A small firm builds walking aids to order, each for one named client of a rehabilitation centre. It needs a lower-body powered exoskeleton for adults who can stand and balance but tire quickly. It adds about a third of the effort at hips and knees and supports the ankles at push-off. The wearer stands on their own feet; the device carries no payload.

It is worn over indoor clothes, indoors and on dry paths, at 0 to 35 °C, in dust. Therapists set it to a client's legs with hand tools. One stop control within the wearer's reach must cut all drive power. The knees must then hold and the hips swing free.

The maker is a small machine shop with a sewing bench. Any mould must be cut in-house, and its deburring drum takes pieces up to 250 mm long.

| Need | Target or limit |
|---|---|
| Hip and knee torque, peak | 36 Nm |
| Ankle torque, toes raised | 30 Nm |
| Hip and knee speed | 400 °/s or more |
| Hip, forward / back | 95° / 15° |
| Knee bend | 100° |
| Ankle, toes up / down | 12° / 20° |
| Without power | hip drag under 3 Nm; knee holds 35 Nm, released by hand |
| Hip to knee | 380 to 480 mm |
| Knee to ankle | 380 to 450 mm |
| Length steps | 6 mm or finer |
| Wearer | up to 100 kg |
| Width over hips | 600 mm at most |
| Mass, ready to walk | 14.3 kg |
| Supply | 43.2 V nominal (existing chargers), below 60 V |
| Running time | 2 h at 60 W mean |
| Volume | 40 a year |
| Works cost | €20,000 a set |

**Design reasoning**

## What the legs ask for

A 100 kg wearer needs roughly 100 Nm at hip and knee on stairs, so 36 Nm is the third asked for. The wearer's weight goes through their own feet. Four load cases size the frame:

- Both hips push 36 Nm in opposite directions and twist the pelvis frame.
- A knock of 50 N sideways at the sole, with the leg at its longest (1,064 mm), bends the hip by 53 Nm.
- Both drives together press a thigh cuff with an estimated 600 N at most.
- The whole wearer steps onto the ball of one foot. I take 1.2 times the weight of wearer and device, 1,370 N.

## Choosing the layout

| Choice | Taken | Alternative | Why it loses |
|---|---|---|---|
| Hip and knee drive | flat 120 mm motor, one 9:1 stage | 80 mm motor, same stack | gives about 0.67 Nm rated, so needs 20:1 in two stages; 3 Nm of drag then allows 0.15 Nm at the rotor instead of 0.33 |
| Place of the knee drive | at the knee | at the hip, with a belt | the belt would need a new length at every thigh setting |
| Ankle | spring strut | third drive | some 2.6 kg more a pair (estimate), worst placed at the foot |
| Pelvis frame | closed box tube | plate of equal weight | twists about 24 times as much |

The belt is 390 mm wide outside, which leaves 105 mm a side for a hip joint. A long gearmotor on the hip axis would fill that, so the drive is flat. Its outer face lies 271 mm from the middle, which makes 542 mm overall.

## One drive for four joints

The cost aim decides this: one module, 160 a year, in which only the sun shaft differs between hip and knee. The motor gives 1.5 Nm rated and 4.2 Nm peak. Sun 12, planets 42 and ring 96 give 1 + 96/12 = 9.

| Joint | Asked | Given |
|---|---|---|
| Hip, knee | 36 Nm | 4.2 × 9 × 0.96 = 36 Nm peak, 13 Nm rated |
| Speed | 400 °/s | 1,000 rpm / 9 = 667 °/s |
| Sideways bending | 53 Nm | crossed-roller ring 60 × 76 × 8; hip plate arm, where it meets the band 123 mm higher, 59,000 / 505 mm³ = 117 MPa |
| Knee held | 35 Nm | 4.5 Nm brake × 9 = 40 Nm |
| Ankle | 30 Nm | 31 Nm |

The 123 mm drive case sits in a 152 mm bore. The ring between them takes the stop ribs and the harness loop. That makes a 156 mm barrel, and it costs mass.

The knee brake grips the fast sun shaft, where 4.5 Nm is enough. It sits in a drum inboard of the knee. The drum's bearing centres it, and a slotted arm passes only the brake's torque to the shank. A thumb screw behind the knee frees the brake.

## An ankle without a motor

The strut meets the boot 27 mm ahead of the ankle axis. At 15° toes up it squeezes a 168 N/mm die spring by 7.2 mm. On a 26 mm lever that is 32 Nm, less 1 Nm from the light spring that lifts the toes in swing. The strut's eye is pinned in the same 5 mm steps as the shank, so the foot's rest position holds at every length.

## Legs that change length

Two rails a link slide in a milled housing: 22 × 24 mm in the thigh, 15 × 18 mm in the shank. Travel is ±60 and ±40 mm. Index holes at 5 mm pitch would leave only 1.4 mm between them, so they stand 10 mm apart. The lock screw has two seats 15 mm apart, which gives 5 mm steps.

At the longest thigh setting only 32 mm of rail stays in its channel at the outer edge. The lid is therefore screwed to the land between the rails, which closes each channel, and gibs take up the play.

## Passing force to the body

The pelvic band is a 40 × 12 × 1.2 mm box. It twists about 3° under the opposed hips. Each cuff has a 5 mm stay that tapers with its bending moment. The 8 mm footplate bears 1,370 N at the ball, 104 mm ahead of a section 48 mm wide: 142,000 / 512 mm³ = 280 MPa, and an estimated 320 MPa at the worst spot, against the roughly 500 MPa yield of 7075. A 6 mm plate would see 570 MPa there, and yield. The bends are at least 72 mm inside, nine times the thickness, as the hard 7075 may crack in tighter ones.

## Materials and making

| Pieces | Material | Process |
|---|---|---|
| Leg housings, knee yokes, ankle housings, uprights | 7075 | milled from solid |
| Hip discs, carriers, rotor hubs | 7075 | turned, then milled or broached |
| Drive cases, face rings, drums, centre and ankle caps | 6061 | turned, some also milled |
| Suns, planets | 16MnCr5 | turned, hobbed, case hardened |
| Ring gears | 42CrMo4 | turned, broached |
| Rails / conduits | 7075 / 6061 | milled / sawn |
| Pelvic band | 6061 | tube, bent twice |
| Footplates, cuff stays | 7075 | cut flat, rolled |
| Liners, wipers | acetal | cut from sheet |
| Belt, cuffs, pads | fabric, foam | cut flat, sewn or glued |
| Soles, treads, uppers | foam, rubber | pressed in moulds |
| Pack box, control pod | ASA | printed |

Forty sets a year don't pay for casting dies. The leg housings are 302 and 336 mm long, too long for the deburring drum, so the mill breaks their edges by 0.3 mm. The moulds have to be milled in-house; one sole mould serves both feet.

Motors, brakes, bearings, encoders, die springs, battery packs and buckles are bought.

## Power, stop and cables

Two 21.6 V, 3 Ah packs in series give 43.2 V and 130 Wh. The stop button, on the belt's left side, has two contacts. One opens the legs' power switches; the other breaks the separate rail that feeds gate drivers and brake coils. The knee brakes then close and the hips coast.

In each leg one cable loops inside the hip barrel to the hip's board; a second runs from there down the thigh's conduit and loops again at the knee. Coils over and inside each conduit pay out as the link lengthens.

## Assembly and service

1. Build the gears and motor into the drive case, then fit drive and heat sink to the housing.
2. Clamp the rails and glue the conduits in yoke and ankle, lay them into the housings, close the lids and set the gibs.
3. Build each boot with its ankle pin and slide it into the ankle.
4. Add drum, strut and brake, then the heel pin from outboard.
5. Fit the cuffs, bolt the legs to the belt frame, then add the belt's pad and the packs.

The face rings unscrew by hand and lay the board's plugs open. The ankle caps do the same for encoder and pins.

## Check against the brief

| Target | Verdict |
|---|---|
| Hip, knee torque | 36 Nm by calculation, with nothing in hand if the gears lose 5%, and only some 34 Nm after 2 Nm of drag: the motor must then give 4.4 Nm peak; to be tested, as is the sun's estimated flank stress of 1,410 MPa |
| Ankle torque | 31 Nm by calculation at both ends of the shank's travel, at the spring's nominal rate; a die spring may be some 10% softer and give 28 Nm, so each strut is to be tested and a soft spring exchanged |
| Speed | 667 °/s unloaded by calculation; under load to be tested |
| Hip range | stops at 108° and 21°; past about 90° the cuff folds the belt's soft front, to be tested; if that hinders, the front must be cut back |
| Knee, ankle range | met: 112° against 100°; 15° up against 12°, 25° down against 20° |
| Hip drag | estimated under 2 Nm, to be tested |
| Knee held, hand release | met by calculation: 40 Nm against 35 |
| Lengths, steps | met: 370 to 490 mm against 380 to 480, 375 to 455 against 380 to 450, in steps of 5 against 6, with a 2.5 mm hex key |
| 100 kg wearer | yield met by calculation: the 8 mm footplate sees 320 MPa in walking, against roughly 500; fatigue not: that is 160 MPa either way about a mean of 160, and 7075 lasts at some 160 only without a mean, so the plate must be strengthened at its worst spot or a sufficient life worked out; walking shocks and the ankle's stop are to be tested on it |
| Width | met over the hips: 542 mm; the knees grow wider once their brakes move outward, and must stay within 600 mm |
| Mass | missed: estimated 16.5 kg, mostly from the large barrels. Will the buyer take that, or a smaller drive with less torque? |
| Supply | met but for braking: 43.2 V, charged to 49.8 V against 60; a resistor takes braking energy from 50.2 V, and its peaks are to be tested against the same 60 V |
| Running time | not shown: 130 Wh nominal against 120, less what charging to 4.15 V a cell, cold and age take; the usable charge is to be worked out and tested, and larger packs fitted if it falls short |
| Stop, dust, temperature | to be tested: the stop under load, dust at the seals and the brake's release hole, and torque at 35 °C, as the boards cut the current from 48 °C |
| 40 a year | no casting dies needed; shop hours to be tested |
| €20,000 | not costed, which must be done before release; the shared drive, pieces common to both legs and the lack of casting dies serve it |

Weak spots that stay open:

- The knee drum leaves only 28 to 38 mm to the middle of the knee, too little even for a slim one, which takes about 45 mm. The 22 mm brake must move to the drive's outer face, where the width limit leaves 34 mm; shaft, drive board and heat sink have to be worked out anew, and then no longer match the hip's. The model that follows still has the inboard drum, and isn't released until that is changed, the mass is settled with the buyer, the harness trials are passed and the table's other open points are closed.
- No hinge lets the leg swing sideways; belt and cuffs have to give. If that leaves no sidestep to save a fall, the hip plate needs a hinge; to be tried in an overhead harness.
- The brake steadies a knee but doesn't carry the wearer in a deep bend. A stop on the stairs could then mean a fall: the same trials must show whether the knee needs a stronger, heavier brake, whose torque the sun's teeth must then bear too.
- There is one boot size, with a 289 mm insole, and one belt width, 351 mm inside its pad; for clients whom these don't fit, other sizes have to be drawn.

design.py (build123d, millimetres) builds the pieces and their assembly, and ends with product, the parts list, where each made piece names the folder of its shop programs. Its other words: bodies: what moves as one, the first standing still; joins: how the copies of a body hold; joints: a tree, each at 0 in the pose drawn; stops: copies that meet at the end of a range; loops: pins that close a linkage; couples: gears, screws, belts and cables; followers: pushed along until they touch; springs: their two ends; cables: drawn only; order: each copy with the way it comes from, and how far; show: about six seconds of the product at work; carries: the load of its use; yearly: how many are made in a year; spec: the ratings, loads, sizes and flows of such a product; drives: what moves each axis; balances: it walks, flies, swims or balances. Part 1 of 5:

FILE: design.py
"""Lower-body powered exoskeleton: a belt, two legs with driven hips and knees and sprung ankles, two boots.

Leg pieces are drawn for the right leg, about their joint: X forward, Y up the link, Z outboard.
Angles round a joint count from straight down toward the front. The left leg takes the same pieces, or their mirror images.
"""
from dataclasses import dataclass, replace
from functools import cache
from math import acos, atan2, cos, degrees, dist, hypot, pi, radians, sin, sqrt, tan

from build123d import *


RIGHT, LEFT = 1, -1

# ---------------------------------------------------------------- skeleton
THIGH, SHANK, ANKLE_HEIGHT = 430, 415, 119
HIP_X, KNEE_X, ANKLE_X = 236, 231, 219  # middle planes, from the wearer's centre
BOOT_X = 146
THIGH_LEAN, SHANK_LEAN = 2.5, -7.5  # lower end forward
HIP_FLEXION, HIP_EXTENSION = 108, 21
KNEE_FLEXION, KNEE_EXTENSION = 112, 2
TOES_UP, TOES_DOWN = 15, 25
INDEX_STEP = 5  # of both length settings: the rail has a hole at every second step, and the lock screw has two seats three steps apart

# ---------------------------------------------------------------- barrel of hip and knee
BARREL_R, BARREL_WALL, RIM_IN, RIM_OUT = 78, 2, -15, 17
BARREL_BORE = BARREL_R - BARREL_WALL
SWING_GAP = 0.5  # the seam between a barrel and what turns round it
SWING_R = BARREL_R + SWING_GAP
FLANGE_IN = 15
CASE_SCREW_R, CASE_SCREWS = 68.5, (45, 135, 225, 315)
CASE_DOWELS, CASE_BOSS = (112, 248), 10.5
BUS_PLUGS, MOTOR_PLUG, WINDOW_WIDTH, WIDE_WINDOW, WINDOW_SILL = (75, 0, -75), 180, 27, 50, 12.5  # each plug has a window in the drive's wall
STOP_RIB_AT, STOP_RIB_WIDTH, STOP_RIB_FOOT = 20, 8, -11.8
STOP_PIN_R, STOP_PIN_D, STOP_PIN_FOOT = 66.5, 5, -23
STOP_MEETS = STOP_RIB_AT + degrees(atan2((STOP_RIB_WIDTH + STOP_PIN_D) / 2, sqrt(STOP_PIN_R**2 - ((STOP_RIB_WIDTH + STOP_PIN_D) / 2) ** 2)))
HIP_STOPS = (STOP_MEETS + HIP_FLEXION, -STOP_MEETS - HIP_EXTENSION)
KNEE_STOPS = (STOP_MEETS + KNEE_EXTENSION, -STOP_MEETS - KNEE_FLEXION)
FACE_Z, FACE_D, RECESS_D, RECESS_THROAT = 35, 132, 106, 94
CASE_TOP, SINK_BACK, SINK_FLANGE, SINK_FLOOR, SINK_TOP = 19.5, 22.5, 25, 27, 29
SINK_D, SINK_TEETH, SINK_ROOT_R, SINK_TIP_R = 102, 30, 46.5, 42.5
SINK_SCREW_R = 56.5
SINK_PITCH, SINK_THREAD, EAR_WIDTH = 0.5, (25.9, 28), 10  # the face ring screws on over the toothed ring
CAP_D, CAP_TEETH, CAP_TOOTH_R, CAP_TOP, CAP_THREAD = 66, 24, 37.5, 30.5, 56
BOARD_D, BOARD_T = 121, 1.6

# ---------------------------------------------------------------- drive module
MODULE, SUN, PLANET, RING, SHIFT, BACKLASH = 0.7, 12, 42, 96, 0.3, 0.06
RATIO = 1 + RING // SUN
ORBIT = MODULE * (SUN + PLANET) / 2
PLANETS, PILLARS, PILLAR_R, PILLAR_D = (60, 180, 300), (0, 120, 240), 25.5, 11
GEAR_LOW, GEAR_HIGH = -4.5, 3.5
CASE_D, CASE_FLANGE_D, CASE_FOOT, CASE_UNDER, CASE_FLOOR = 123, 148, -17, -7.5, -5.5
STATOR_D, STATOR_BORE, STACK_LOW, STACK, ROTOR_BORE = 120, 89, 1, 8, 78
ROLLER_BORE, ROLLER_D, ROLLER_LOW, ROLLER_HIGH = 60, 76, -15, -7  # crossed-roller ring RA6008
CLAMP_GAP = 0.15  # under ring gear and output disc, so that their screws pinch the roller's rings, which are up to 0.12 narrow
CASE_RIB, CASE_RIB_ROOT, CASE_RIB_END = 7, -15, -10
RING_SCREW_R, RING_SCREWS, RING_FLANGE_TOP = 41.5, range(30, 360, 60), -3.7
OUTPUT_R, OUTPUT_SCREWS, OUTPUT_DOWEL_R, OUTPUT_DOWELS, PILOT_D = 24, range(30, 360, 60), 26, (0, 180), 30
CARRIER_TOP, CAP_LOW, CAP_HIGH = -5, 4, 10
SHAFT_D, SHAFT_BEARING, HUB_TOP, MAGNET_TOP = 6, -11, 14, 18.3
SENSOR_R, SENSOR_AT, SENSOR_SCREW = 50, 180, 7
DISC_IN, DISC_OUT, DISC_FLOOR = -26, -17.5, -24.6
SEAL_SEAT, SEAL_D, DISC_RIM = 152.6, 146, RIM_IN - SWING_GAP
CABLE_D, CABLE_CHORD, DUCT_D = 4, 35, 5

# ---------------------------------------------------------------- knee yoke and drum
YOKE_TOP, YOKE_HALF, YOKE_KINK, YOKE_FLARE = 111, 43, 92, (57, 55)
YOKE_FACE, YOKE_PAD, YOKE_NECK, YOKE_PAD_FOOT, YOKE_EDGE, YOKE_BLEND = 15, -27, -23, 94, 3, 4.5
DRUM_D, DRUM_FACE, DRUM_FLANGE, DRUM_MOUTH, DRUM_END = 125, -26.5, -34, -65, -74
DRUM_RIBS, DRUM_RIB_R, DRUM_FLUTE_D, DRUM_FLUTE_DEPTH = 24, 58, 10.4, 4
DRUM_FLOOR, DRUM_THREAD, DRUM_BEARING = -36, 105, -34.5
BRAKE_D, BRAKE_LENGTH, BRAKE_SCREW_R, BRAKE_SCREWS = 84, 22, 37, (60, 180, 300)
POST_AT, POST_D = (9, -93), 10
STRUT_Z = -40
ARM_T, ARM_SPREAD, ARM_SCREWS = 10, 27, (-19, 19)
ARM_ANGLE, ARM_REACH = degrees(atan2(POST_AT[0], -POST_AT[1])), hypot(*POST_AT)

# ---------------------------------------------------------------- ankle and strut
ANKLE_R, ANKLE_IN, ANKLE_OUT, ANKLE_FACE, ANKLE_TOP, ANKLE_HALF, ANKLE_KINK, ANKLE_EDGE = 45, -15, 14, 23, 68, 29, 52, 2
ANKLE_FLOOR, ANKLE_RIBS, ANKLE_RIB, ENCODER_SCREW_R = 5, (40, 128, 232), 6, 18
ANKLE_THREAD, ANKLE_PITCH, ANKLE_THREAD_FOOT = 86, 0.75, 9.5  # the cap screws in by hand
ANKLE_JOURNAL, ANKLE_SEAT_D, BUSH_LENGTH, BUSH_FLANGE_D, BUSH_FLANGE = 16, 18, 9, 24, 1  # two flanged plain bushes
HEEL_PIN, HEEL_PIN_D, HEEL_THREAD, HEEL_HEAD = (27, 0), 8, 10, 12  # the strut's lower pin and the ankle's stop, from the ankle axis
UPRIGHT_FACE, UPRIGHT_INNER, UPRIGHT_HALF, UPRIGHT_BOSS, UPRIGHT_CHEEK = -29, -35, 20, -22, -16
CLEVIS_R, CLEVIS_HALF, CLEVIS_END, SLEEVE_D, SLEEVE_LENGTH, SLEEVE_NECK = 12, 10, 29, 26, 50, 5
TUBE_D, TUBE_BORE, TUBE_THREAD, PLUG_LENGTH, PLUG_HEAD = 18, 15, 16, 9, 2
EYE_HEAD, EYE_STUD, PLUG_COLLAR_D, PLUG_COLLAR = 14.5, 12, 22, 27
PISTON_LENGTH, ROD_D, STEM_D, ROD_TOP, SEAT_T = 10, 10, 8, 19, 2
DIE_SPRING_D, DIE_SPRING_FREE, DIE_SPRING_SET = 20, 32, 31.8  # ISO 10243, 168 N/mm: it takes 31 N m as the shank rolls 15 degrees over the foot, and gives it back at push-off
SPRING_WIRE, SPRING_D, SPRING_COILS, SPRING_FREE, SPRING_SET = 1.8, 14, 12, 56, 41.5  # lifts the toes with 1.9 to 3 N m

LINER_T, WIPER_T, LID_T = 1, 2, 4
LOCK_D, LOCK_THREAD, LOCK_DOG_D, LOCK_DOG, LOCK_TURNS = 5, 9.5, 3.5, 2.5, 4  # set screw ISO 4028 M5 x 12


@dataclass(frozen=True)
class Link:
    """A housing's tail, and the pair of rails that slides in it."""
    end: float  # under the joint's axis, without the wiper
    end_half: float
    kink: tuple  # where the taper meets the flare into the barrel
    flared_back: bool
    shoulder: float  # the lid begins here
    lid: float  # the face that the lid lies on
    face: float
    end_face: float
    land: float  # radius of the raised land under the face ring
    ramp: float  # radius at the foot of its slope
    edge: float  # chamfer of the outer face
    lid_edge: float
    rail_x: float
    rail_z: float
    play: float  # across the rails, between the liners
    rail_w: float
    rail_t: float
    rail_edge: float
    rail_length: float
    rail_mitre: float
    rail_bore: tuple  # diameter and depth from the tip, diameter from the foot
    rail_foot: float  # its lower end, at the middle setting
    socket: float
    travel: float  # each way
    pin: float  # the stop pin, under the rail's tip
    lock: float
    conduit: float
    conduit_length: float
    way_top: float
    guide: float  # from the end up to here each rail runs in a channel of its own, held on all four faces
    land_top: float  # how far the land between the channels reaches toward the lid
    bays: tuple  # lightening pockets between the guide pads: from, to, floor
    hollows: tuple  # further pockets: corners and floor
    lid_screws: tuple
    dowel: tuple
    set_screw: float  # its way in, from straight ahead

    @property
    def way(self):
        return self.rail_x + self.rail_w / 2 + 0.1

    @property
    def floor(self):
        return self.rail_z + self.rail_t / 2 + LINER_T + self.play

    @property
    def land_half(self):
        """Of the land between the rails."""
        return self.rail_x - self.rail_w / 2 - 0.1

    @property
    def locks(self):
        return self.lock, self.lock + 3 * INDEX_STEP

    @property
    def pin_y(self):
        return self.rail_foot + self.rail_length - self.pin

    @property
    def wiper_screws(self):
        return [(x * (self.way + self.end_half) / 2, self.rail_z + 4) for x in (-1, 1)]


THIGH_LINK = Link(end=-224, end_half=49, kink=(56, -90), flared_back=True, shoulder=-46, lid=-21.2, face=13, end_face=13, land=93, ramp=109, edge=5, lid_edge=3.5,
                  rail_x=27, rail_z=-8, play=0.04, rail_w=22, rail_t=24, rail_edge=5, rail_length=211, rail_mitre=20, rail_bore=(18, 182, 16), rail_foot=YOKE_TOP - 24 - THIGH, socket=24,
                  travel=60, pin=16, lock=-212, conduit=18, conduit_length=165, way_top=-60, guide=-184, land_top=-21.2, bays=((-184, -144, 11.5), (-138, -87, 11.5)),
                  hollows=((((-9.3, -235), (9.3, -235), (9.3, -175), (-9.3, -175)), 9), (((-9.3, -220), (9.3, -220), (9.3, -175), (-9.3, -175)), 11.5),
                           (((-22, -199), (22, -199), (22, -175), (-22, -175)), -8), (((-37, -105), (21, -105), (21, -80), (-12, -80), (-37, -71.5)), 11.5),
                           (((0, -105), (37, -105), (37, -71.5), (12, -80), (0, -80)), 5.04), (((-20, -91), (20, -91), (20, -80), (-20, -80)), 15.4)),
                  lid_screws=((12.6, -218), (12.6, -204), (42, -218), (43, -189), (45.5, -141), (58, -61)), dowel=(48, -75), set_screw=-28)
SHANK_LINK = Link(end=-258, end_half=31, kink=(44, -95), flared_back=False, shoulder=-55, lid=-22, face=13, end_face=3, land=93, ramp=110, edge=3.5, lid_edge=2.5,
                  rail_x=15.5, rail_z=-12, play=0.1, rail_w=15, rail_t=18, rail_edge=2.5, rail_length=202, rail_mitre=0, rail_bore=(12, 140, 10), rail_foot=ANKLE_TOP - 20 - SHANK, socket=20,
                  travel=40, pin=8, lock=-238, conduit=12, conduit_length=170, way_top=-120, guide=-213, land_top=-12, bays=((-213, -173, 4.5), (-167, -132, 7.6)),
                  hollows=((((-38.6, -121), (38.6, -121), (40, -102), (-40, -102)), 10.3), (((-40, -115), (0, -115), (0, -80), (-18, -79), (-40.8, -69.5)), 10.3),
                           (((18, -115), (29, -115), (29, -84), (45.9, -84), (56, -60.5), (29, -74.9), (18, -78.5)), 10.3),
                           (((-23.1, -140), (10, -140), (10, -110), (-23.1, -110)), 9.3), (((-36, -112), (0, -112), (0, -81), (-36, -81)), 11.5),
                           (((-29, -191), (29, -191), (29, -173), (-29, -173)), 6), (((-32, -149), (32, -149), (32, -133), (-32, -133)), 8.9)),
                  lid_screws=((26.2, -246), (28.3, -216), (30.5, -170), (33, -124.5)), dowel=(35, -89), set_screw=-6)
RAIL_INNER_EDGE, CROSS_SCREW, CONDUIT_SEAT, GROOVE_PLAY = 2.5, 10, 8, 0.25
CUFF_SCREWS, CUFF_SEAT = [(x, y) for x in (-15, 15) for y in (-166, -194)], -158  # the lid keeps its full thickness from here down
GIB_W, GIB_L, GIB_T, GIB_RECESS, GIB_Y, GIB_SCREWS = 16, 30, 1, 1.1, -207, [(x, y) for x in (-26, 26) for y in (-216, -200)]  # backed off, a gib sinks wholly into its bed

# ---------------------------------------------------------------- tools of the drawing board
PITCH = {2: 0.4, 2.5: 0.45, 3: 0.5, 4: 0.7, 5: 0.8, 6: 1, 8: 1.25, 10: 1.5}
CLEAR = {2: 2.4, 3: 3.4, 4: 4.5, 5: 5.5}
HEAD = {2: 3.8, 3: 5.5, 4: 7, 5: 8.5}
KEY = {2: 1.5, 3: 2.5, 4: 3, 5: 4}
SMALL_KEY = {3: 2, 4: 2.5, 5: 3, 6: 3}
UP, DOWN = (0, 0, 1), (0, 0, -1)
BASE, HANG = (Align.CENTER, Align.CENTER, Align.MIN), (Align.CENTER, Align.CENTER, Align.MAX)
DRILL_POINT, JIG_POINT = 140, 118
EDGE_BREAK = 0.3  # on the housings' square edges


def polar(radius, angle):
    return radius * sin(radians(angle)), -radius * cos(radians(angle))


def turn(point, angle):
    a = radians(angle)
    return point[0] * cos(a) - point[1] * sin(a), point[0] * sin(a) + point[1] * cos(a)


def both(points):
    return [(way * x, y) for x, y in points for way in (1, -1)]


def level(z):
    return Plane.XY.offset(z)


def handed(part, side):
    return part if side == RIGHT else mirror(part, Plane.YZ)


@dataclass(frozen=True)
class Bore:
    """A drilled hole, from its mouth inward. A tapped one has its thread's major diameter."""
    at: tuple
    along: tuple
    d: float
    depth: float
    through: bool = False
    pitch: float = 0
    reamed: bool = False
    sunk: float = 0  # diameter of a 90 degree countersink
    counterbore: tuple = ()
    point: float = DRILL_POINT

    @property
    def drill(self):
        return round(self.d - self.pitch - 0.2 * self.reamed + 1e-6, 1)

    @property
    def drill_depth(self):
        return self.depth + (0 if self.through else 1.5 * self.pitch + 0.3 * bool(self.pitch) + 0.6 * self.reamed)

    def mirrored(self):
        return replace(self, at=(-self.at[0], *self.at[1:]), along=(-self.along[0], *self.along[1:]))

    def solid(self):
        r, lead = self.d / 2, 1.5
        if self.sunk:
            mouth = [(self.sunk / 2 + lead, -lead), (r, self.sunk / 2 - r)]
        elif self.counterbore:
            mouth = [(self.counterbore[0] / 2, -lead), (self.counterbore[0] / 2, self.counterbore[1]), (r, self.counterbore[1])]
        else:
            mouth = [(r, -lead if self.through else 0)]
        foot = [(r, self.depth)]
        if self.drill_depth > self.depth:
            foot += [(self.drill / 2, self.depth), (self.drill / 2, self.drill_depth)]
        foot.append((0, self.drill_depth + (0 if self.through else self.drill / 2 / tan(radians(self.point / 2)))))
        section = Face(Wire.make_polygon([(x, 0, z) for x, z in [(0, mouth[0][1]), *mouth, *foot]]))
        return Plane(self.at, z_dir=self.along).location * Solid.revolve(section, 360, Axis.Z)


def tapped(at, along, size, depth, through=False, **more):
    return Bore(at, along, size, depth, through, **{"pitch": PITCH[size], **more})


def clearance(at, along, size, depth, sunk=False, counterbore=0):
    return Bore(at, along, CLEAR[size], depth, True, sunk=2.24 * size * sunk, counterbore=(HEAD[size] + 0.5, counterbore) if counterbore else ())


def reamed(at, along, d, depth, through=False):
    return Bore(at, along, d, depth, through, reamed=True)


def drilled(part, bores):
    with BuildPart() as done:
        add(part)
        add([bore.solid() for bore in bores], mode=Mode.SUBTRACT)
    return done.part


def broken(profile):
    """A turned profile of (diameter, z) corners; a third number chamfers that corner."""
    out = []
    for k, (d, z, *edge) in enumerate(profile):
        corner = Vector(d / 2, z)
        for other in (profile[k - 1], profile[(k + 1) % len(profile)]) if edge else (None,):
            point = corner + (Vector(other[0] / 2, other[1]) - corner).normalized() * edge[0] if edge else corner
            out.append((point.X, point.Y))
    return out


@dataclass(frozen=True)
class Turned:
    """Outside and bore of a turned blank, both from low Z to high Z."""
    outside: tuple
    inside: tuple = ()

    def outline(self):
        inside = self.inside or ((0, self.outside[0][1]), (0, self.outside[-1][1]))
        return broken([*self.outside, *inside[::-1]])

    def part(self):
        with BuildPart() as blank:
            with BuildSketch(Plane.XZ):
                Polygon(*self.outline(), align=None)
            revolve(axis=Axis.Z)
        return blank.part


def bush(d, bore, low, high, edge=0):
    corner = (edge,) if edge else ()
    return Turned(((d, low, *corner), (d, high, *corner)), ((bore, low), (bore, high)) if bore else ()).part()


def sectors(inner, outer, ribs, width, corner):
    """The pockets of a ring between radial ribs."""
    with BuildSketch() as pockets:
        Circle(outer)
        Circle(inner, mode=Mode.SUBTRACT)
        for angle in ribs:
            with Locations(Rot(0, 0, angle)):
                Rectangle(width, outer + 1, align=(Align.CENTER, Align.MAX), mode=Mode.SUBTRACT)
        fillet([v for v in pockets.vertices() if sum(e.geom_type == GeomType.LINE and e.distance_to(v) < 1e-6 for e in pockets.edges())], corner)
    return pockets.sketch


def rounded(corners):
    """A face inside (x, y, radius) corners."""
    bends = []
    for before, (x, y, r), after in zip((corners[-1], *corners), corners, (*corners[1:], corners[0])):
        corner = Vector(x, y)
        a, b = ((Vector(*p[:2]) - corner).normalized() for p in (before, after))
        half = radians(a.get_angle(b)) / 2
        round_it = r and half < radians(89.8)
        bends.append([corner + a * (r / tan(half)), corner + (a + b).normalized() * (r / sin(half) - r), corner + b * (r / tan(half))] if round_it else [corner])
    edges = [Edge.make_three_point_arc(*bend) for bend in bends if len(bend) == 3]
    edges += [Edge.make_line(a[-1], b[0]) for a, b in zip(bends, bends[1:] + bends[:1]) if (a[-1] - b[0]).length > 1e-6]
    face = Face(Wire(edges))
    return face if face.normal_at().Z > 0 else -face


def shifted(points, distance):
    """An open polyline moved to its left, with mitred corners."""
    lefts = [(Vector(*b) - Vector(*a)).normalized().rotate(Axis.Z, 90) for a, b in zip(points, points[1:])]
    ways = [lefts[0], *((a + b) / (1 + a.dot(b)) for a, b in zip(lefts, lefts[1:])), lefts[-1]]
    return [(p[0] + w.X * distance, p[1] + w.Y * distance) for p, w in zip(points, ways)]


def bevel(trace, z, depth, way=-1):
    """What a 45 degree chamfer takes away: it meets height z along the trace, and falls away to the trace's left."""
    far = shifted(trace, depth + 3)
    rims = [Wire.make_polygon([(*p, z + way * t) for p in shifted(trace, t) + far[::-1]]) for t in (-1, depth)]
    return Solid.make_loft(rims, ruled=True)


def tangent_point(point, radius):
    """Where a flank from a point ahead of the axis runs into the circle, on the side away from the link."""
    angle = degrees(atan2(point[0], abs(point[1])) + acos(radius / hypot(*point)))
    return polar(radius, angle if point[1] < 0 else 180 - angle)


def between(a, b, distance):
    point = Vector(*a) + (Vector(*b) - Vector(*a)).normalized() * distance
    return point.X, point.Y


def involute_teeth(count, shift, root, tip, backlash):
    """Each tooth as two flanks of points, anticlockwise; the first tooth points down."""
    pitch_r = MODULE * count / 2
    base = pitch_r * cos(radians(20))
    unwound = lambda r: tan(acos(min(base / r, 1))) - acos(min(base / r, 1))
    half = lambda r: degrees((MODULE * (pi / 2 + 2 * shift * tan(radians(20))) - backlash) / (2 * pitch_r) + unwound(pitch_r) - unwound(r))
    start = max(root, base)
    radii = [root] * (root < base) + [start, (start + tip) / 2, tip]
    return [[[polar(r, 360 * k / count + way * half(r)) for r in radii[::-way]] for way in (-1, 1)] for k in range(count)]


def gear_face(count, shift):
    teeth = involute_teeth(count, shift, MODULE * (count / 2 - 1.25 + shift), MODULE * (count / 2 + 1 + shift), BACKLASH)
    edges = []
    for (rise, fall), (after, _) in zip(teeth, teeth[1:] + teeth[:1]):
        straights = [rise[:2], fall[2:]] if len(rise) > 3 else []
        edges += [Edge.make_three_point_arc(*rise[-3:]), Edge.make_three_point_arc(*fall[:3])]
        edges += [Edge.make_line(*ends) for ends in [*straights, (rise[-1], fall[0]), (fall[-1], after[0])]]
    return Face(Wire(edges))


def broach_outline(count, shift, root, tip, play, angle=0):
    return [turn(point, angle) for tooth in involute_teeth(count, shift, root, tip, -play) for flank in tooth for point in flank]


# ================================================================ drive module: the same in hips and knees
DRIVE_CASE = Turned(((90, CASE_FOOT, 0.5), (90, CASE_RIB_ROOT), (CASE_D - 0.05, CASE_RIB_END), (CASE_D - 0.05, RIM_OUT), (CASE_FLANGE_D - 0.2, RIM_OUT, 0.3), (CASE_FLANGE_D - 0.2, CASE_TOP, 0.5)),
                    ((71, CASE_FOOT, 0.3), (71, ROLLER_LOW), (ROLLER_D, ROLLER_LOW), (ROLLER_D, CASE_FLOOR, 0.5), (STATOR_D - 1, CASE_FLOOR), (STATOR_D - 1, STACK_LOW), (STATOR_D, STACK_LOW), (STATOR_D, CASE_TOP, 0.5)))
SENSOR_SCREWS = [turn((x, -SENSOR_R - 2), SENSOR_AT) for x in (-SENSOR_SCREW, SENSOR_SCREW)]
DRIVE_CASE_BORES = [*(clearance((*polar(CASE_SCREW_R, a), CASE_TOP), DOWN, 4, CASE_TOP - RIM_OUT) for a in CASE_SCREWS),
                    *(reamed((*polar(CASE_SCREW_R, a), CASE_TOP), DOWN, 4.03, CASE_TOP - RIM_OUT, True) for a in CASE_DOWELS),
                    *(tapped((*polar(RING_SCREW_R, a), CASE_FLOOR), DOWN, 3, 7) for a in RING_SCREWS),
                    *(tapped((*p, CASE_UNDER), UP, 2, CASE_FLOOR - CASE_UNDER, True) for p in SENSOR_SCREWS)]


def windows(inner, outer, wide):
    with BuildSketch() as slots:
        for angle in (*BUS_PLUGS, MOTOR_PLUG):
            with Locations(Rot(0, 0, angle) * Pos(0, -(inner + outer) / 2)):
                RectangleRounded(WIDE_WINDOW if angle in wide else WINDOW_WIDTH, outer - inner, 5.5)
    return slots.sketch


def make_drive_case():
    """Six deep ribs carry the leg's bending from the roller's seat to the wall."""
    with BuildPart() as case:
        add(DRIVE_CASE.part())
        with BuildSketch(level(WINDOW_SILL)):
            add(windows(46, 82, (0, MOTOR_PLUG)))
        extrude(amount=CASE_TOP, mode=Mode.SUBTRACT)
        with BuildSketch(level(CASE_UNDER)):
            add(sectors(39.5, BARREL_R, RING_SCREWS, CASE_RIB, 3.5))
        extrude(amount=CASE_FOOT - CASE_UNDER, mode=Mode.SUBTRACT)
        with BuildSketch(level(CASE_FLOOR)):  # lightening; the read head keeps its floor
            add([face for face in sectors(46, 58.5, RING_SCREWS, 2 * CASE_RIB, 3.5).faces() if face.center().Y < 40])
        extrude(amount=CASE_UNDER - CASE_FLOOR, mode=Mode.SUBTRACT)
    return drilled(case.part, DRIVE_CASE_BORES)


RING_TIP_R, RING_SCALLOP = MODULE * (RING / 2 - 0.85 - SHIFT), 80
RING_GEAR = Turned(((ROLLER_D - 0.04, ROLLER_HIGH, 0.3), (ROLLER_D - 0.04, CASE_FLOOR + CLAMP_GAP), (89, CASE_FLOOR + CLAMP_GAP, 0.3), (89, RING_FLANGE_TOP, 0.3), (73, RING_FLANGE_TOP), (73, GEAR_HIGH, 0.3)),
                   ((70, ROLLER_HIGH), (70, ROLLER_HIGH + 1), (2 * RING_TIP_R, ROLLER_HIGH + 1), (2 * RING_TIP_R, GEAR_HIGH)))
RING_TEETH = broach_outline(RING, -SHIFT, RING_TIP_R - 0.05, MODULE * (RING / 2 + 1.25 - SHIFT), BACKLASH, 180 / RING)
RING_GEAR_BORES = [Bore((*polar(RING_SCREW_R, a), RING_FLANGE_TOP), DOWN, CLEAR[3], RING_FLANGE_TOP - CASE_FLOOR, True) for a in RING_SCREWS]


def make_ring_gear():
    with BuildPart() as ring:
        add(RING_GEAR.part())
        with BuildSketch(level(CASE_FLOOR)):  # the flange is cut back between its screws
            with Locations(*[polar(ROLLER_D / 2 + 0.2 + RING_SCALLOP, a + 30) for a in RING_SCREWS]):
                Circle(RING_SCALLOP)
        extrude(amount=RING_FLANGE_TOP - CASE_FLOOR, mode=Mode.SUBTRACT)
        with BuildSketch(level(ROLLER_HIGH)):
            Polygon(*RING_TEETH, align=None)
        extrude(amount=GEAR_HIGH - ROLLER_HIGH, mode=Mode.SUBTRACT)
    return drilled(ring.part, RING_GEAR_BORES)


PLANET_TIP_D, NEEDLE_D, NEEDLE_SEAT = MODULE * (PLANET + 2 - 2 * SHIFT), 10, 9.975  # needle bearing HK0608, on an h6 pin
THRUST_T = 0.3
PLANET_BORES = [Bore((*polar(9.3, a), GEAR_HIGH), DOWN, 5, GEAR_HIGH - GEAR_LOW, True) for a in range(0, 360, 45)]


def make_planet():
    with BuildPart() as planet:
        with BuildSketch(level(GEAR_LOW)):
            add(gear_face(PLANET, -SHIFT), rotation=180 / PLANET)
        extrude(amount=GEAR_HIGH - GEAR_LOW)
        add(Turned(((NEEDLE_SEAT + 0.6, GEAR_LOW), (NEEDLE_SEAT, GEAR_LOW + 0.3), (NEEDLE_SEAT, GEAR_HIGH - 0.3), (NEEDLE_SEAT + 0.6, GEAR_HIGH))).part(), mode=Mode.SUBTRACT)
    return drilled(planet.part, PLANET_BORES)


SUN_TIP_D = MODULE * (SUN + 2 + 2 * SHIFT)
CLIP_GROOVE = (SHAFT_BEARING - 0.8, SHAFT_BEARING)  # for the E-clip DIN 6799 5
HIP_SHAFT_END, KNEE_SHAFT_END, SHAFT_HEX, SHAFT_HEX_LENGTH = SHAFT_BEARING - 3, DRUM_FLOOR - 14, 5, 13
SUN_THREAD = tapped((0, 0, HUB_TOP), DOWN, 3, 6)


def sun_blank(end, tip_d=SUN_TIP_D, stock=0):
    d = SHAFT_D + stock
    return Turned(((d, end, 0.4), (d, CLIP_GROOVE[0]), (5, CLIP_GROOVE[0]), (5, CLIP_GROOVE[1]), (d, CLIP_GROOVE[1]), (d, GEAR_LOW), (tip_d, GEAR_LOW), (tip_d, HUB_TOP)))


def round_the_hex():
    with BuildPart() as waste:
        with BuildSketch(level(KNEE_SHAFT_END)):
            Circle(SHAFT_D)
            RegularPolygon(SHAFT_HEX / 2, 6, major_radius=False, mode=Mode.SUBTRACT)
        extrude(amount=SHAFT_HEX_LENGTH)
    return waste.part


def make_sun(end):
    """The teeth run on past the planets, as the spline for the rotor hub."""
    with BuildPart() as sun:
        add(sun_blank(end, SHAFT_D + 0.5).part())
        with BuildSketch(level(GEAR_LOW)):
            add(gear_face(SUN, SHIFT))
        extrude(amount=HUB_TOP - GEAR_LOW)
        if end == KNEE_SHAFT_END:  # a hexagon drives the brake disc's steel hub
            add(round_the_hex(), mode=Mode.SUBTRACT)
    return drilled(sun.part, [SUN_THREAD])


CARRIER_END = ROLLER_LOW + CLAMP_GAP
CARRIER = Turned(((ROLLER_BORE, CARRIER_END, 0.5), (ROLLER_BORE, ROLLER_HIGH), (63, ROLLER_HIGH), (63, CAP_LOW)),
                 ((PILOT_D, CARRIER_END, 0.5), (PILOT_D, SHAFT_BEARING - 1), (12.99, SHAFT_BEARING - 1, 0.3), (12.99, SHAFT_BEARING + 5), (11, SHAFT_BEARING + 5), (11, CAP_LOW)))  # M7 seat of the bearing 686
CARRIER_BORES = [*(reamed((*polar(ORBIT, a), CARRIER_TOP), DOWN, 5.97, CARRIER_TOP - CARRIER_END, True) for a in PLANETS),
                 *(tapped((*polar(PILLAR_R, a), CAP_LOW), DOWN, 4, 7.5) for a in PILLARS),
                 *(tapped((*polar(OUTPUT_R, a), CARRIER_TOP), DOWN, 5, CARRIER_TOP - CARRIER_END, True) for a in OUTPUT_SCREWS),
                 *(reamed((*polar(OUTPUT_DOWEL_R, a), CARRIER_END), UP, 3.98, 6 - CLAMP_GAP) for a in OUTPUT_DOWELS)]


def make_carrier():
    with BuildPart() as carrier:
        add(CARRIER.part())
        with BuildSketch(level(CARRIER_TOP)):
            Circle(40)
            with Locations(*[polar(PILLAR_R, a) for a in PILLARS]):
                Circle(PILLAR_D / 2, mode=Mode.SUBTRACT)
        extrude(amount=CAP_LOW - CARRIER_TOP, mode=Mode.SUBTRACT)
    return drilled(carrier.part, CARRIER_BORES)


CARRIER_CAP = Turned(((63, CAP_LOW, 0.3), (63, CAP_HIGH, 0.3)), ((21, CAP_LOW), (21, CAP_HIGH - 5), (24.02, CAP_HIGH - 5), (24.02, CAP_HIGH, 0.3)))  # H7 seat: the bearing 6802 slides in, on the rotor hub
CARRIER_CAP_BORES = [*(reamed((*polar(ORBIT, a), CAP_HIGH), DOWN, 6.02, CAP_HIGH - CAP_LOW, True) for a in PLANETS),
                     *(clearance((*polar(PILLAR_R, a), CAP_HIGH), DOWN, 4, CAP_HIGH - CAP_LOW, sunk=True) for a in PILLARS),
                     *(Bore((*polar(23, a), CAP_HIGH), DOWN, 11, CAP_HIGH - CAP_LOW, True) for a in range(30, 360, 60))]


def make_carrier_cap():
    return drilled(CARRIER_CAP.part(), CARRIER_CAP_BORES)


SPLINE_ROOT_R = MODULE * (SUN / 2 - 1.25 + SHIFT) + 0.3
ROTOR_HUB = Turned(((15, CAP_HIGH - 5, 0.3), (15, CAP_HIGH), (17.5, CAP_HIGH), (17.5, CAP_HIGH + 0.8), (ROTOR_BORE - 0.06, CAP_HIGH + 0.8, 0.3), (ROTOR_BORE - 0.06, HUB_TOP - 1), (83, HUB_TOP - 1), (83, HUB_TOP)),
                   ((7.2, CAP_HIGH - 5), (7.2, HUB_TOP)))
SPLINE = broach_outline(SUN, SHIFT, SPLINE_ROOT_R, SUN_TIP_D / 2 + 0.08, 0.03)
ROTOR_HUB_BORES = [Bore((*polar(25, a), HUB_TOP), DOWN, 20, HUB_TOP - CAP_HIGH - 0.8, True) for a in range(0, 360, 60)]


def make_rotor_hub():
    with BuildPart() as hub:
        add(ROTOR_HUB.part())
        with BuildSketch(level(HUB_TOP)):
            Polygon(*SPLINE, align=None)
        extrude(amount=CAP_HIGH - 5 - HUB_TOP, mode=Mode.SUBTRACT)
    return drilled(hub.part, ROTOR_HUB_BORES)


MAGNET_POCKET = 6.1
MAGNET_SCREW = Turned(((3, HUB_TOP - 5, 0.4), (3, HUB_TOP - 1.1), (2.3, HUB_TOP - 1.1), (2.3, HUB_TOP), (14, HUB_TOP), (14, MAGNET_TOP, 0.3)),
                      ((0, HUB_TOP - 5), (0, MAGNET_TOP - 2.5), (MAGNET_POCKET, MAGNET_TOP - 2.5), (MAGNET_POCKET, MAGNET_TOP)))
MAGNET_SCREW_BORES = [Bore((x, 0, MAGNET_TOP), DOWN, 1.6, 2.5) for x in (-5, 5)]  # for a pin spanner


def make_magnet_screw():
    return drilled(MAGNET_SCREW.part(), MAGNET_SCREW_BORES)


def make_stator():
    with BuildPart() as stator:
        add(bush(STATOR_D - 0.06, STATOR_D - 7, STACK_LOW, STACK_LOW + STACK))
        with BuildSketch(level(STACK_LOW)):
            with PolarLocations(STATOR_BORE / 2, 24):
                Rectangle(13, 7, align=(Align.MIN, Align.CENTER))
        extrude(amount=STACK)
        with BuildSketch(level(STACK_LOW + STACK / 2)):  # the coils
            with PolarLocations(STATOR_BORE / 2 + 2, 24):
                Rectangle(9, 11, align=(Align.MIN, Align.CENTER))
        extrude(amount=STACK / 2 + 3, both=True)
    return stator.part


def make_rotor():
    with BuildPart() as rotor:
        add(bush(STATOR_BORE - 6, ROTOR_BORE, STACK_LOW - 0.5, HUB_TOP - 1))
        with BuildSketch(level(STACK_LOW)):  # the magnets
            with PolarLocations(STATOR_BORE / 2 - 0.7, 28):
                Rectangle(3, 7.5, align=(Align.MAX, Align.CENTER))
        extrude(amount=STACK)
    return rotor.part


def make_encoder_ring():
    return bush(2 * SENSOR_R + 6, 2 * SENSOR_R - 6, DISC_OUT, DISC_OUT + 2)


def make_read_head():
    with BuildPart() as head:
        with Locations(Rot(0, 0, SENSOR_AT) * Pos(0, -SENSOR_R - 1, CASE_UNDER)):
            Box(20, 9, 3, align=HANG)
            Box(9, 9, 7.5, align=HANG)
    return drilled(head.part, [clearance((*p, CASE_UNDER), DOWN, 2, 3) for p in SENSOR_SCREWS])


def make_joint_seal():
    """Made to size by a seal maker. It is pressed into the barrel, and its lip keeps dust out on the disc's rim."""
    lip, seat = DISC_RIM - 0.45, SEAL_SEAT + 0.4
    return Turned(((SEAL_D + 2, lip), (seat, RIM_IN + 0.8), (seat, STOP_RIB_FOOT)), ((SEAL_D, lip), (SEAL_SEAT - 2.4, RIM_IN + 1.4), (SEAL_SEAT - 2.4, STOP_RIB_FOOT))).part()


SINK_SCREWS = [polar(SINK_SCREW_R, a) for a in CASE_SCREWS]
PAD_D, PAD_BORE, PAD_T = 102, 57, 0.5
BOARD_FACE = SINK_BACK - BOARD_T
# Single-row Micro-Fit 3.0, six ways for the motor and seven for the bus: 7 high over the plug's latch, where the motor's coils leave 8.9. Each plug goes in from the board's rim, while the face ring is off.
MOTOR_WAYS, BUS_WAYS, WAY_PITCH = 6, 7, 3
SOCKET_WAYS = {**dict.fromkeys(BUS_PLUGS, BUS_WAYS), MOTOR_PLUG: MOTOR_WAYS}
SOCKET_R, SOCKET_L, SOCKET_H, SOCKET_ENDS, SOCKET_PEG = 49, 9.9, 4.4, 3.6, (0.65, -0.35)
PLUG_L, PLUG_ENDS, PLUG_IN, PLUG_LATCH = 14, 0.8, 6.3, 7
SOCKET_MOUTH = SOCKET_R + SOCKET_L / 2
PLUG_R, PLUG_Z = SOCKET_MOUTH - PLUG_IN + PLUG_L, BOARD_FACE - SOCKET_H / 2  # where the leads end
BRAKE_PLUG, SENSOR_PLUG, HEAD_PLUG, WINDING_PLUG = (-18.5, -52.3), (18.5, -52.3), (17, 52.5), (-17, 52.5)  # JST GH, beside them


def make_drive_board():
    with BuildPart() as board:
        with BuildSketch():
            Circle(BOARD_D / 2)
            with Locations(*SINK_SCREWS):
                Circle(1.6, mode=Mode.SUBTRACT)
            with Locations(*[turn((x, y - SOCKET_R), angle) for angle, ways in SOCKET_WAYS.items() for x, y in both([(ways * WAY_PITCH / 2 + SOCKET_PEG[0], SOCKET_PEG[1])])]):
                Circle(1.2, mode=Mode.SUBTRACT)
        extrude(amount=BOARD_T)
    return board.part


def make_socket(ways):
    """It hangs under the board, with its mouth at the origin, toward -Y."""
    with BuildPart() as socket:
        Box(ways * WAY_PITCH + SOCKET_ENDS, SOCKET_L, SOCKET_H, align=(Align.CENTER, Align.MIN, Align.MAX))
        with Locations((0, 1.5, -SOCKET_H)):  # the latch's catch
            Box(1.4, 2, 1.2, align=HANG)
        with Locations((0, 0, -SOCKET_H / 2)):
            Box(ways * WAY_PITCH + PLUG_ENDS + 0.1, 2 * PLUG_IN, SOCKET_H - 1.3, mode=Mode.SUBTRACT)
    return socket.part


def make_plug(ways):
    width = ways * WAY_PITCH + PLUG_ENDS
    with BuildPart() as plug:
        Box(width, PLUG_L - PLUG_IN, SOCKET_H, align=(Align.CENTER, Align.MAX, Align.MAX))
        with Locations((0, 0, -SOCKET_H / 2)):
            Box(width, 2 * PLUG_IN, SOCKET_H - 1.4)
        with BuildSketch(Plane.YZ):  # its latch
            Polygon((-7, -SOCKET_H), (-7, -PLUG_LATCH), (4, -PLUG_LATCH), (4, -5.9), (3.2, -5.2), (2.55, -5.2), (2.55, -5.8), (-4, -5.8), (-4, -SOCKET_H), align=None)
        extrude(amount=2, both=True)
    return plug.part


def make_thermal_pad():
    return bush(PAD_D, PAD_BORE, 0, PAD_T)


# ================================================================ the outer face of hips and knees
FACE_RING = Turned(((2 * BARREL_R, RIM_OUT, 0.4), (2 * BARREL_R, RIM_OUT + 5), (FACE_D, FACE_Z)),
                   ((2 * BARREL_BORE, RIM_OUT, 0.3), (2 * BARREL_BORE, RIM_OUT + 5.4), (145, SINK_THREAD[0]), (SINK_D, SINK_THREAD[0], 0.3), (SINK_D, SINK_THREAD[1] + 0.1),
                    (SINK_D - SINK_PITCH, SINK_THREAD[1] + 0.1), (SINK_D - SINK_PITCH, SINK_TOP + 0.15), (RECESS_THROAT, SINK_TOP + 0.15), (RECESS_THROAT, SINK_TOP + 0.6), (RECESS_D, FACE_Z)))
FACE_RING_LIP, FACE_RING_POCKETS = 52.6, ((66, 33.4), (67.7, 31.5), (69.4, 29.7), (71.2, 27.7))  # outer radius and ceiling


def make_face_ring():
    """A cover: it unscrews by hand, and lays the drive board's plugs and screws open."""
    with BuildPart() as ring:
        add(FACE_RING.part())
        for outer, ceiling in FACE_RING_POCKETS:
            add(bush(2 * outer, 2 * FACE_RING_LIP, SINK_THREAD[0], ceiling), mode=Mode.SUBTRACT)
    return ring.part


EAR_D, EAR_STEP_D, PAD_SEAT_D = 146, 128.6, 107  # the board lies on the four ears
TOOTHED_RING = Turned(((EAR_D, CASE_TOP, 0.3), (EAR_D, SINK_BACK, 0.3), (EAR_STEP_D, SINK_BACK), (EAR_STEP_D, SINK_FLANGE), (SINK_D, SINK_FLANGE), (SINK_D, SINK_THREAD[1]), (SINK_D - 0.8, SINK_THREAD[1]), (SINK_D - 0.8, SINK_TOP, 0.3)),
                      ((BOARD_D + 1, CASE_TOP), (BOARD_D + 1, SINK_BACK), (PAD_SEAT_D, SINK_BACK), (PAD_SEAT_D, SINK_BACK + PAD_T), (CAP_THREAD, SINK_BACK + PAD_T), (CAP_THREAD, SINK_FLOOR), (2 * SINK_TIP_R, SINK_FLOOR), (2 * SINK_TIP_R, SINK_TOP)))
TOOTHED_RING_BORES = [*(clearance((*p, SINK_FLANGE), DOWN, 3, SINK_FLANGE - SINK_BACK) for p in SINK_SCREWS), *(clearance((*polar(CASE_SCREW_R, a), SINK_BACK), DOWN, 4, SINK_BACK - CASE_TOP) for a in CASE_SCREWS)]
SINK_GROOVE, SINK_GAP = SINK_FLOOR - 2.5, 5.6


def make_toothed_ring():
    """The drive board's heat sink. Its four ears are screwed down from outside, and clamp the drive's flange."""
    with BuildPart() as ring:
        add(TOOTHED_RING.part())
        with BuildSketch(level(SINK_GROOVE)):
            Circle(SINK_TIP_R)
            with PolarLocations(SINK_ROOT_R - 4, SINK_TEETH):
                SlotOverall(8, SINK_GAP)
            Circle(CAP_D / 2, mode=Mode.SUBTRACT)
        extrude(amount=SINK_TOP - SINK_GROOVE, mode=Mode.SUBTRACT)
        with BuildSketch(level(CASE_TOP)):  # the flange is cut back to the ears
            add(sectors(FACE_RING_LIP + 0.6, BARREL_R + 5, CASE_SCREWS, EAR_WIDTH, 5.5))
        extrude(amount=SINK_FLANGE - CASE_TOP, mode=Mode.SUBTRACT)
    return drilled(ring.part, TOOTHED_RING_BORES)


CAP_PITCH, CAP_NOTCH = 0.75, 6.4
CAP_CROWN = 1.3
CAP_RING_R, CAP_RING_DEPTH = 30, 0.6  # a V groove sets off its rim
CENTRE_CAP = Turned(((CAP_THREAD, SINK_BACK + 0.6, 0.5), (CAP_THREAD, SINK_FLOOR - 1.1), (CAP_THREAD - 1.2, SINK_FLOOR - 1.1), (CAP_THREAD - 1.2, SINK_FLOOR), (2 * CAP_TOOTH_R, SINK_FLOOR),
                     (2 * CAP_TOOTH_R, SINK_TOP), (CAP_D, SINK_TOP), (CAP_D, CAP_TOP, 0.8)),
                    ((CAP_THREAD - 5, SINK_BACK + 0.6), (CAP_THREAD - 5, CAP_TOP - CAP_CROWN), (0, CAP_TOP - CAP_CROWN), (0, CAP_TOP)))


def make_centre_cap():
    with BuildPart() as cap:
        add(CENTRE_CAP.part())
        with BuildSketch(level(SINK_FLOOR)):
            with PolarLocations(CAP_TOOTH_R + 0.2, CAP_TEETH):
                Circle(CAP_NOTCH / 2)
        extrude(amount=SINK_TOP - SINK_FLOOR, mode=Mode.SUBTRACT)
        with BuildSketch(Plane.XZ):
            Polygon((CAP_RING_R, CAP_TOP - CAP_RING_DEPTH), (CAP_RING_R + CAP_RING_DEPTH, CAP_TOP), (CAP_RING_R - CAP_RING_DEPTH, CAP_TOP), align=None)
        revolve(axis=Axis.Z, mode=Mode.SUBTRACT)
    return cap.part


# ================================================================ thigh and shank
def flanks(link):
    """The tail's front and back edges, each from the barrel down to the end."""
    front = [tangent_point(link.kink, BARREL_R), link.kink, (link.end_half, link.end)]
    top = front[0] if link.flared_back else (link.kink[0], -sqrt(BARREL_R**2 - link.kink[0] ** 2))
    return front, [(-x, y) for x, y in [top, *front[1:]]]


def flank_x(link, y):
    return link.end_half + (link.kink[0] - link.end_half) * (y - link.end) / (link.kink[1] - link.end)


def tail_outline(link):
    front, back = flanks(link)
    return rounded([(0, 0, 0), (*back[0], 0), (*back[1], 30), (*back[2], EDGE_BREAK), (*front[2], EDGE_BREAK), (*front[1], 30), (*front[0], 0)])


def lid_outline(link):
    with BuildSketch() as outline:
        add(tail_outline(link))
        Circle(SWING_R, mode=Mode.SUBTRACT)
        with Locations((0, link.shoulder)):
            Rectangle(200, 100, align=(Align.CENTER, Align.MIN), mode=Mode.SUBTRACT)
    return outline.sketch

def face_traces(link):
    """Where the two long chamfers would meet the land's height, each with the air on its left."""
    front, back = flanks(link)
    kink = (link.kink[0] - link.edge - (RIM_OUT - link.face), link.kink[1])
    end = between((link.end_half - link.edge - (RIM_OUT - link.end_face), link.end), kink, -3)
    back_top = between(back[0], back[1], 14 if link.flared_back else 4)
    return [between(front[0], front[1], 14), kink, end], [(-end[0], end[1]), (-kink[0], kink[1]), back_top]


def way_outline(link, corner):
    """The room of the rails and liners, open at the end."""
    with BuildSketch() as way:
        with Locations((0, link.way_top)):
            Rectangle(2 * link.way, link.way_top - link.end + 10, align=(Align.CENTER, Align.MAX))
        Circle(BARREL_R + 2, mode=Mode.SUBTRACT)
        with Locations(*both([(link.way, min(link.way_top, -sqrt((BARREL_R + 2) ** 2 - link.way**2)) - corner + 0.3)])):
            Circle(corner)  # reliefs for the liners' corners
    return way.sketch


def bay_outline(link, low, high, inset):
    return rounded([(way * (flank_x(link, y) - inset), y, 5.5) for way, y in ((1, low), (1, high), (-1, high), (-1, low))])


CHANNEL = {THIGH_LINK: 0, SHANK_LINK: -7}  # the cable's way from the barrel to the rails: a slanting bore that leaves the seal's seat whole
CHANNEL_D, CHANNEL_MOUTH, CHANNEL_SLANT, CHANNEL_DEPTH = 14, (-56, 18), 30, 38
RIM_SCREW, RIM_SCREW_Z = 90 + THIGH_LEAN - SHANK_LEAN, -1
SET_SCREW_Z = -6


def set_screw_ways(link):
    """Mouth, direction and length of the set screws that lock the lid's dowels."""
    front = flanks(link)[0]
    out, flank = Vector(*turn((1, 0), link.set_screw)), (Vector(*front[0]) - Vector(*front[1])).rotate(Axis.Z, 90)
    reach = (Vector(*front[1]) - Vector(*link.dowel)).dot(flank) / out.dot(flank)
    mouth = Vector(*link.dowel) + out * reach
    return [((way * mouth.X, mouth.Y, SET_SCREW_Z), (-way * out.X, -out.Y, 0), reach - 2.5) for way in ((1, -1) if link.flared_back else (1,))]


def dowels(link):
    return both([link.dowel]) if link.flared_back else [link.dowel]


def housing_bores(link):
    bores = [*(tapped((*polar(CASE_SCREW_R, a), RIM_OUT), DOWN, 4, RIM_OUT - CASE_BOSS, True) for a in CASE_SCREWS),
             *(reamed((*polar(CASE_SCREW_R, a), RIM_OUT), DOWN, 3.98, RIM_OUT - FLANGE_IN, True) for a in CASE_DOWELS),
             *(tapped((*p, link.lid), UP, 3, 7) for p in both(link.lid_screws)),
             *(reamed((*p, link.lid), UP, 5.03, SET_SCREW_Z + 5 - link.lid) for p in dowels(link)),
             *(tapped(at, along, 6, reach + 1.5, True, sunk=8) for at, along, reach in set_screw_ways(link)),
             *(tapped((-flank_x(link, y), y, link.rail_z), (1, 0, 0), LOCK_D, flank_x(link, y) - link.way, True) for y in link.locks),
             Bore((CHANNEL[link], *CHANNEL_MOUTH), (0, -cos(radians(CHANNEL_SLANT)), -sin(radians(CHANNEL_SLANT))), CHANNEL_D, CHANNEL_DEPTH, point=JIG_POINT),
             *(tapped((x, link.end, z), (0, 1, 0), 3, 7) for x, z in link.wiper_screws)]
    if link is SHANK_LINK:  # the strut post's thread, and a plugged hole to look at the harness loop
        bores += [tapped((*POST_AT, link.lid), UP, 10, 15),
                  tapped((*polar(BARREL_R, RIM_SCREW), RIM_SCREW_Z), (*polar(-1, RIM_SCREW), 0), 6, BARREL_R - CASE_D / 2, True, sunk=9)]
    return bores


def barrel_room(link, stage):
    """The ring room round the drive, less the stop ribs; above their feet stand the bosses of the knee's rim screw and of the drive's screws."""
    ribs = [(STOP_RIB_AT, STOP_RIB_WIDTH), (-STOP_RIB_AT, STOP_RIB_WIDTH)] + [(RIM_SCREW, 11)] * (link is SHANK_LINK and stage > 0) + [(angle, 8) for angle in CASE_SCREWS] * (stage > 1)
    with BuildSketch() as room:
        Circle(BARREL_BORE)
        for angle, width in ribs:
            with Locations(Rot(0, 0, angle) * Pos(0, -CASE_D / 2 - 0.5)):
                Rectangle(width, 20, align=(Align.CENTER, Align.MAX), mode=Mode.SUBTRACT)
        fillet([v for v in room.vertices() if abs(hypot(v.X, v.Y) - BARREL_BORE) < 1e-3 and abs(v.Y) > 1e-3], 5.2)
    return room.sketch


@cache
def housing(link):
    with BuildPart() as body:
        with BuildSketch(level(RIM_IN)):
            Circle(BARREL_R)
            add(tail_outline(link))
            if not link.flared_back:
                fillet(vertices().sort_by_distance((*flanks(link)[1][0], 0))[0], 5.2)
        extrude(amount=RIM_OUT - RIM_IN)
        with BuildSketch(level(RIM_IN)):
            add(lid_outline(link))
        extrude(amount=link.lid - RIM_IN)
        # the outer face steps down from the land, and the shank's runs on downhill
        add(Turned(((600, link.face), (600, RIM_OUT)), ((2 * link.ramp, link.face), (2 * link.land, RIM_OUT))).part(), mode=Mode.SUBTRACT)
        if link.end_face < link.face:
            with BuildSketch(Plane.YZ):
                Polygon((-link.ramp - 2, link.face), (link.end, link.face), (link.end, link.end_face), align=None)
            extrude(amount=BARREL_R, both=True, mode=Mode.SUBTRACT)
        add([bevel(trace, RIM_OUT, 22) - bush(2 * BARREL_R + 0.2, 0, -30, 30) for trace in face_traces(link)], mode=Mode.SUBTRACT)
        # the barrel
        for stage, floor in enumerate((RIM_SCREW_Z - 4.8, CASE_BOSS, FLANGE_IN)):
            with BuildSketch(level(floor)):
                add(barrel_room(link, stage))
            extrude(amount=RIM_IN - floor, mode=Mode.SUBTRACT)
        with BuildSketch(level(RIM_IN)):  # the seal's seat
            Circle(SEAL_SEAT / 2)
        extrude(amount=STOP_RIB_FOOT - RIM_IN, mode=Mode.SUBTRACT)
        with BuildSketch(level(FLANGE_IN)):
            Circle(CASE_D / 2)
            add([windows(48, BARREL_BORE - 0.5, ()), windows(48, BARREL_BORE - 3, (MOTOR_PLUG,))])
        extrude(amount=RIM_OUT - FLANGE_IN, mode=Mode.SUBTRACT)
        # the rails' way and the lightening bays
        with BuildSketch(level(link.floor)):
            add(way_outline(link, 4.2))
        extrude(amount=link.lid - link.floor, mode=Mode.SUBTRACT)
        with Locations((0, link.end, link.land_top)):  # the land that guides the rails' inner faces; the thigh's lid is screwed to it, so that each channel is a closed box
            Box(2 * link.land_half, link.guide - link.end, link.floor - link.land_top, align=(Align.CENTER, Align.MIN, Align.MIN))
        with Locations((0, link.end, link.rail_z)):  # the conduit's groove in it
            Cylinder(link.conduit / 2 + GROOVE_PLAY, link.guide - link.end, rotation=(-90, 0, 0), align=BASE, mode=Mode.SUBTRACT)
        for corners, floor in link.hollows:
            with BuildSketch(level(floor)):
                add(rounded([(*p, 5.2) for p in corners]))
            extrude(amount=link.lid - floor, mode=Mode.SUBTRACT)
        for low, high, floor in link.bays:
            with BuildSketch(level(link.floor)):
                add(bay_outline(link, low, high, 2))
            extrude(amount=link.lid - link.floor, mode=Mode.SUBTRACT)
            with BuildSketch(level(link.floor)):
                add(bay_outline(link, low, high, link.edge + 1))
            extrude(amount=floor - link.floor, mode=Mode.SUBTRACT)
        with BuildSketch(level(link.floor)):  # the slot of the rail's stop pin
            with Locations((link.rail_x, link.pin_y)):
                SlotOverall(2 * link.travel + 4, 6.3, rotation=90)
        extrude(amount=3.3, mode=Mode.SUBTRACT)
    return drilled(body.part, housing_bores(link))


def make_thigh_housing(side):
    return handed(housing(THIGH_LINK), side)


def make_shank_housing(side):
    return handed(housing(SHANK_LINK), side)


BRAKE_LEAD_HOLE = (-22, -100)
SHANK_LID_POCKETS = (((-16, -120), (-16, -104), (37, -104), (36, -120)), ((-39, -94), (-39, -72), (-14, -81), (-2, -81), (-2, -94)), ((-7, -255), (-7, -216), (7, -216), (7, -255)))


def lid_bores(link):
    outer = link.lid - LID_T
    bores = [*(clearance((*p, outer), UP, 3, LID_T, sunk=True) for p in both(link.lid_screws)),
             *(reamed((*p, outer), UP, 4.98, LID_T, True) for p in dowels(link))]
    if link is THIGH_LINK:
        return bores + [*(tapped((*p, outer), UP, 4, LID_T, True) for p in CUFF_SCREWS), *(tapped((*p, outer), UP, 4, LID_T - GIB_RECESS, True) for p in GIB_SCREWS)]
    return bores + [Bore((*POST_AT, outer), UP, 10.5, LID_T, True), Bore((*BRAKE_LEAD_HOLE, outer), UP, 5, LID_T, True)]


def make_grommet(wall):
    return Turned(((8, -wall - 1, 0.4), (8, -wall), (5, -wall), (5, 0), (7, 0), (7, 1, 0.6)), ((2.2, -wall - 1), (2.2, 1))).part()


def lid_traces(link):
    front, back = flanks(link)
    return [shifted([between(t[0], t[1], -3), t[1], between(t[2], t[1], -3)], -link.lid_edge) for t in (front, back[::-1])]


@cache
def lid(link):
    with BuildPart() as plate:
        with BuildSketch(level(link.lid)):
            add(lid_outline(link))
        extrude(amount=-LID_T)
        add([bevel(trace, link.lid - LID_T, LID_T + 1, 1) for trace in lid_traces(link)], mode=Mode.SUBTRACT)
        with BuildSketch(level(link.lid)):  # lightening
            for low, high, _ in link.bays:
                add(bay_outline(link, max(low, CUFF_SEAT) if link is THIGH_LINK else low, high, link.edge + 1))
            if link is SHANK_LINK:
                for corners in SHANK_LID_POCKETS:
                    add(rounded([(*p, 5.5) for p in corners]))
        extrude(amount=1.3 - LID_T, mode=Mode.SUBTRACT)
        if link is THIGH_LINK:
            with BuildSketch(level(link.lid)):  # the gibs' beds
                with Locations(*both([(link.rail_x, GIB_Y)])):
                    RectangleRounded(GIB_W + 0.4, GIB_L + 0.4, 3.2)
            extrude(amount=-GIB_RECESS, mode=Mode.SUBTRACT)
    return drilled(plate.part, lid_bores(link))


def make_thigh_lid():
    return lid(THIGH_LINK)


def make_shank_lid(side):
    return handed(lid(SHANK_LINK), side)


def gib_outline():
    with BuildSketch() as gib:
        RectangleRounded(GIB_W, GIB_L, 3)
    return gib.sketch


def make_gib():
    """Two set screws bring it up behind the liner until the thigh's rail slides without shake."""
    with BuildPart() as gib:
        add(gib_outline())
        extrude(amount=GIB_T)
    return gib.part


def rail_section(link, play=0):
    """Across the rail: +X is its outer edge."""
    w, t, big, small = link.rail_w / 2 + play, link.rail_t / 2 + play, link.rail_edge, RAIL_INNER_EDGE
    half = [(-w, t - small), (-w + small, t), (w - big, t), (w, t - big)]
    return half + [(x, -z) for x, z in half[::-1]]


def rail_bores(link, indexed):
    """The rail stands on Y = 0."""
    d, depth, foot = link.rail_bore
    screw = 4 if link is THIGH_LINK else 3
    bores = [Bore((0, link.rail_length, 0), (0, -1, 0), d, depth, point=JIG_POINT), Bore((0, 0, 0), (0, 1, 0), foot, link.rail_length - depth, True),
             clearance((0, link.socket - CROSS_SCREW, link.rail_t / 2), DOWN, screw, link.rail_t)]
    if not indexed:
        return bores + [reamed((0, link.rail_length - link.pin, link.rail_t / 2), DOWN, 3.98, link.rail_t, True)]
    steps = range(-link.travel, link.travel + 3 * INDEX_STEP, 2 * INDEX_STEP)
    return bores + [Bore((link.rail_w / 2, link.lock - link.rail_foot + k, 0), (-1, 0, 0), LOCK_DOG_D + 0.1, (link.rail_w - d) / 2 + 1, True) for k in steps]


def make_rail(link, indexed):
    with BuildPart() as rail:
        with BuildSketch(Plane.XZ):
            Polygon(*rail_section(link), align=None)
        extrude(amount=link.rail_length, dir=(0, 1, 0))
        if link.rail_mitre:  # the tip follows the barrel
            split(bisect_by=Plane((link.rail_w / 2, link.rail_length, 0), z_dir=(*polar(1, link.rail_mitre), 0)))
    return drilled(rail.part, rail_bores(link, indexed))


def make_conduit(link):
    return bush(link.conduit, link.conduit - 2, 0, link.conduit_length)
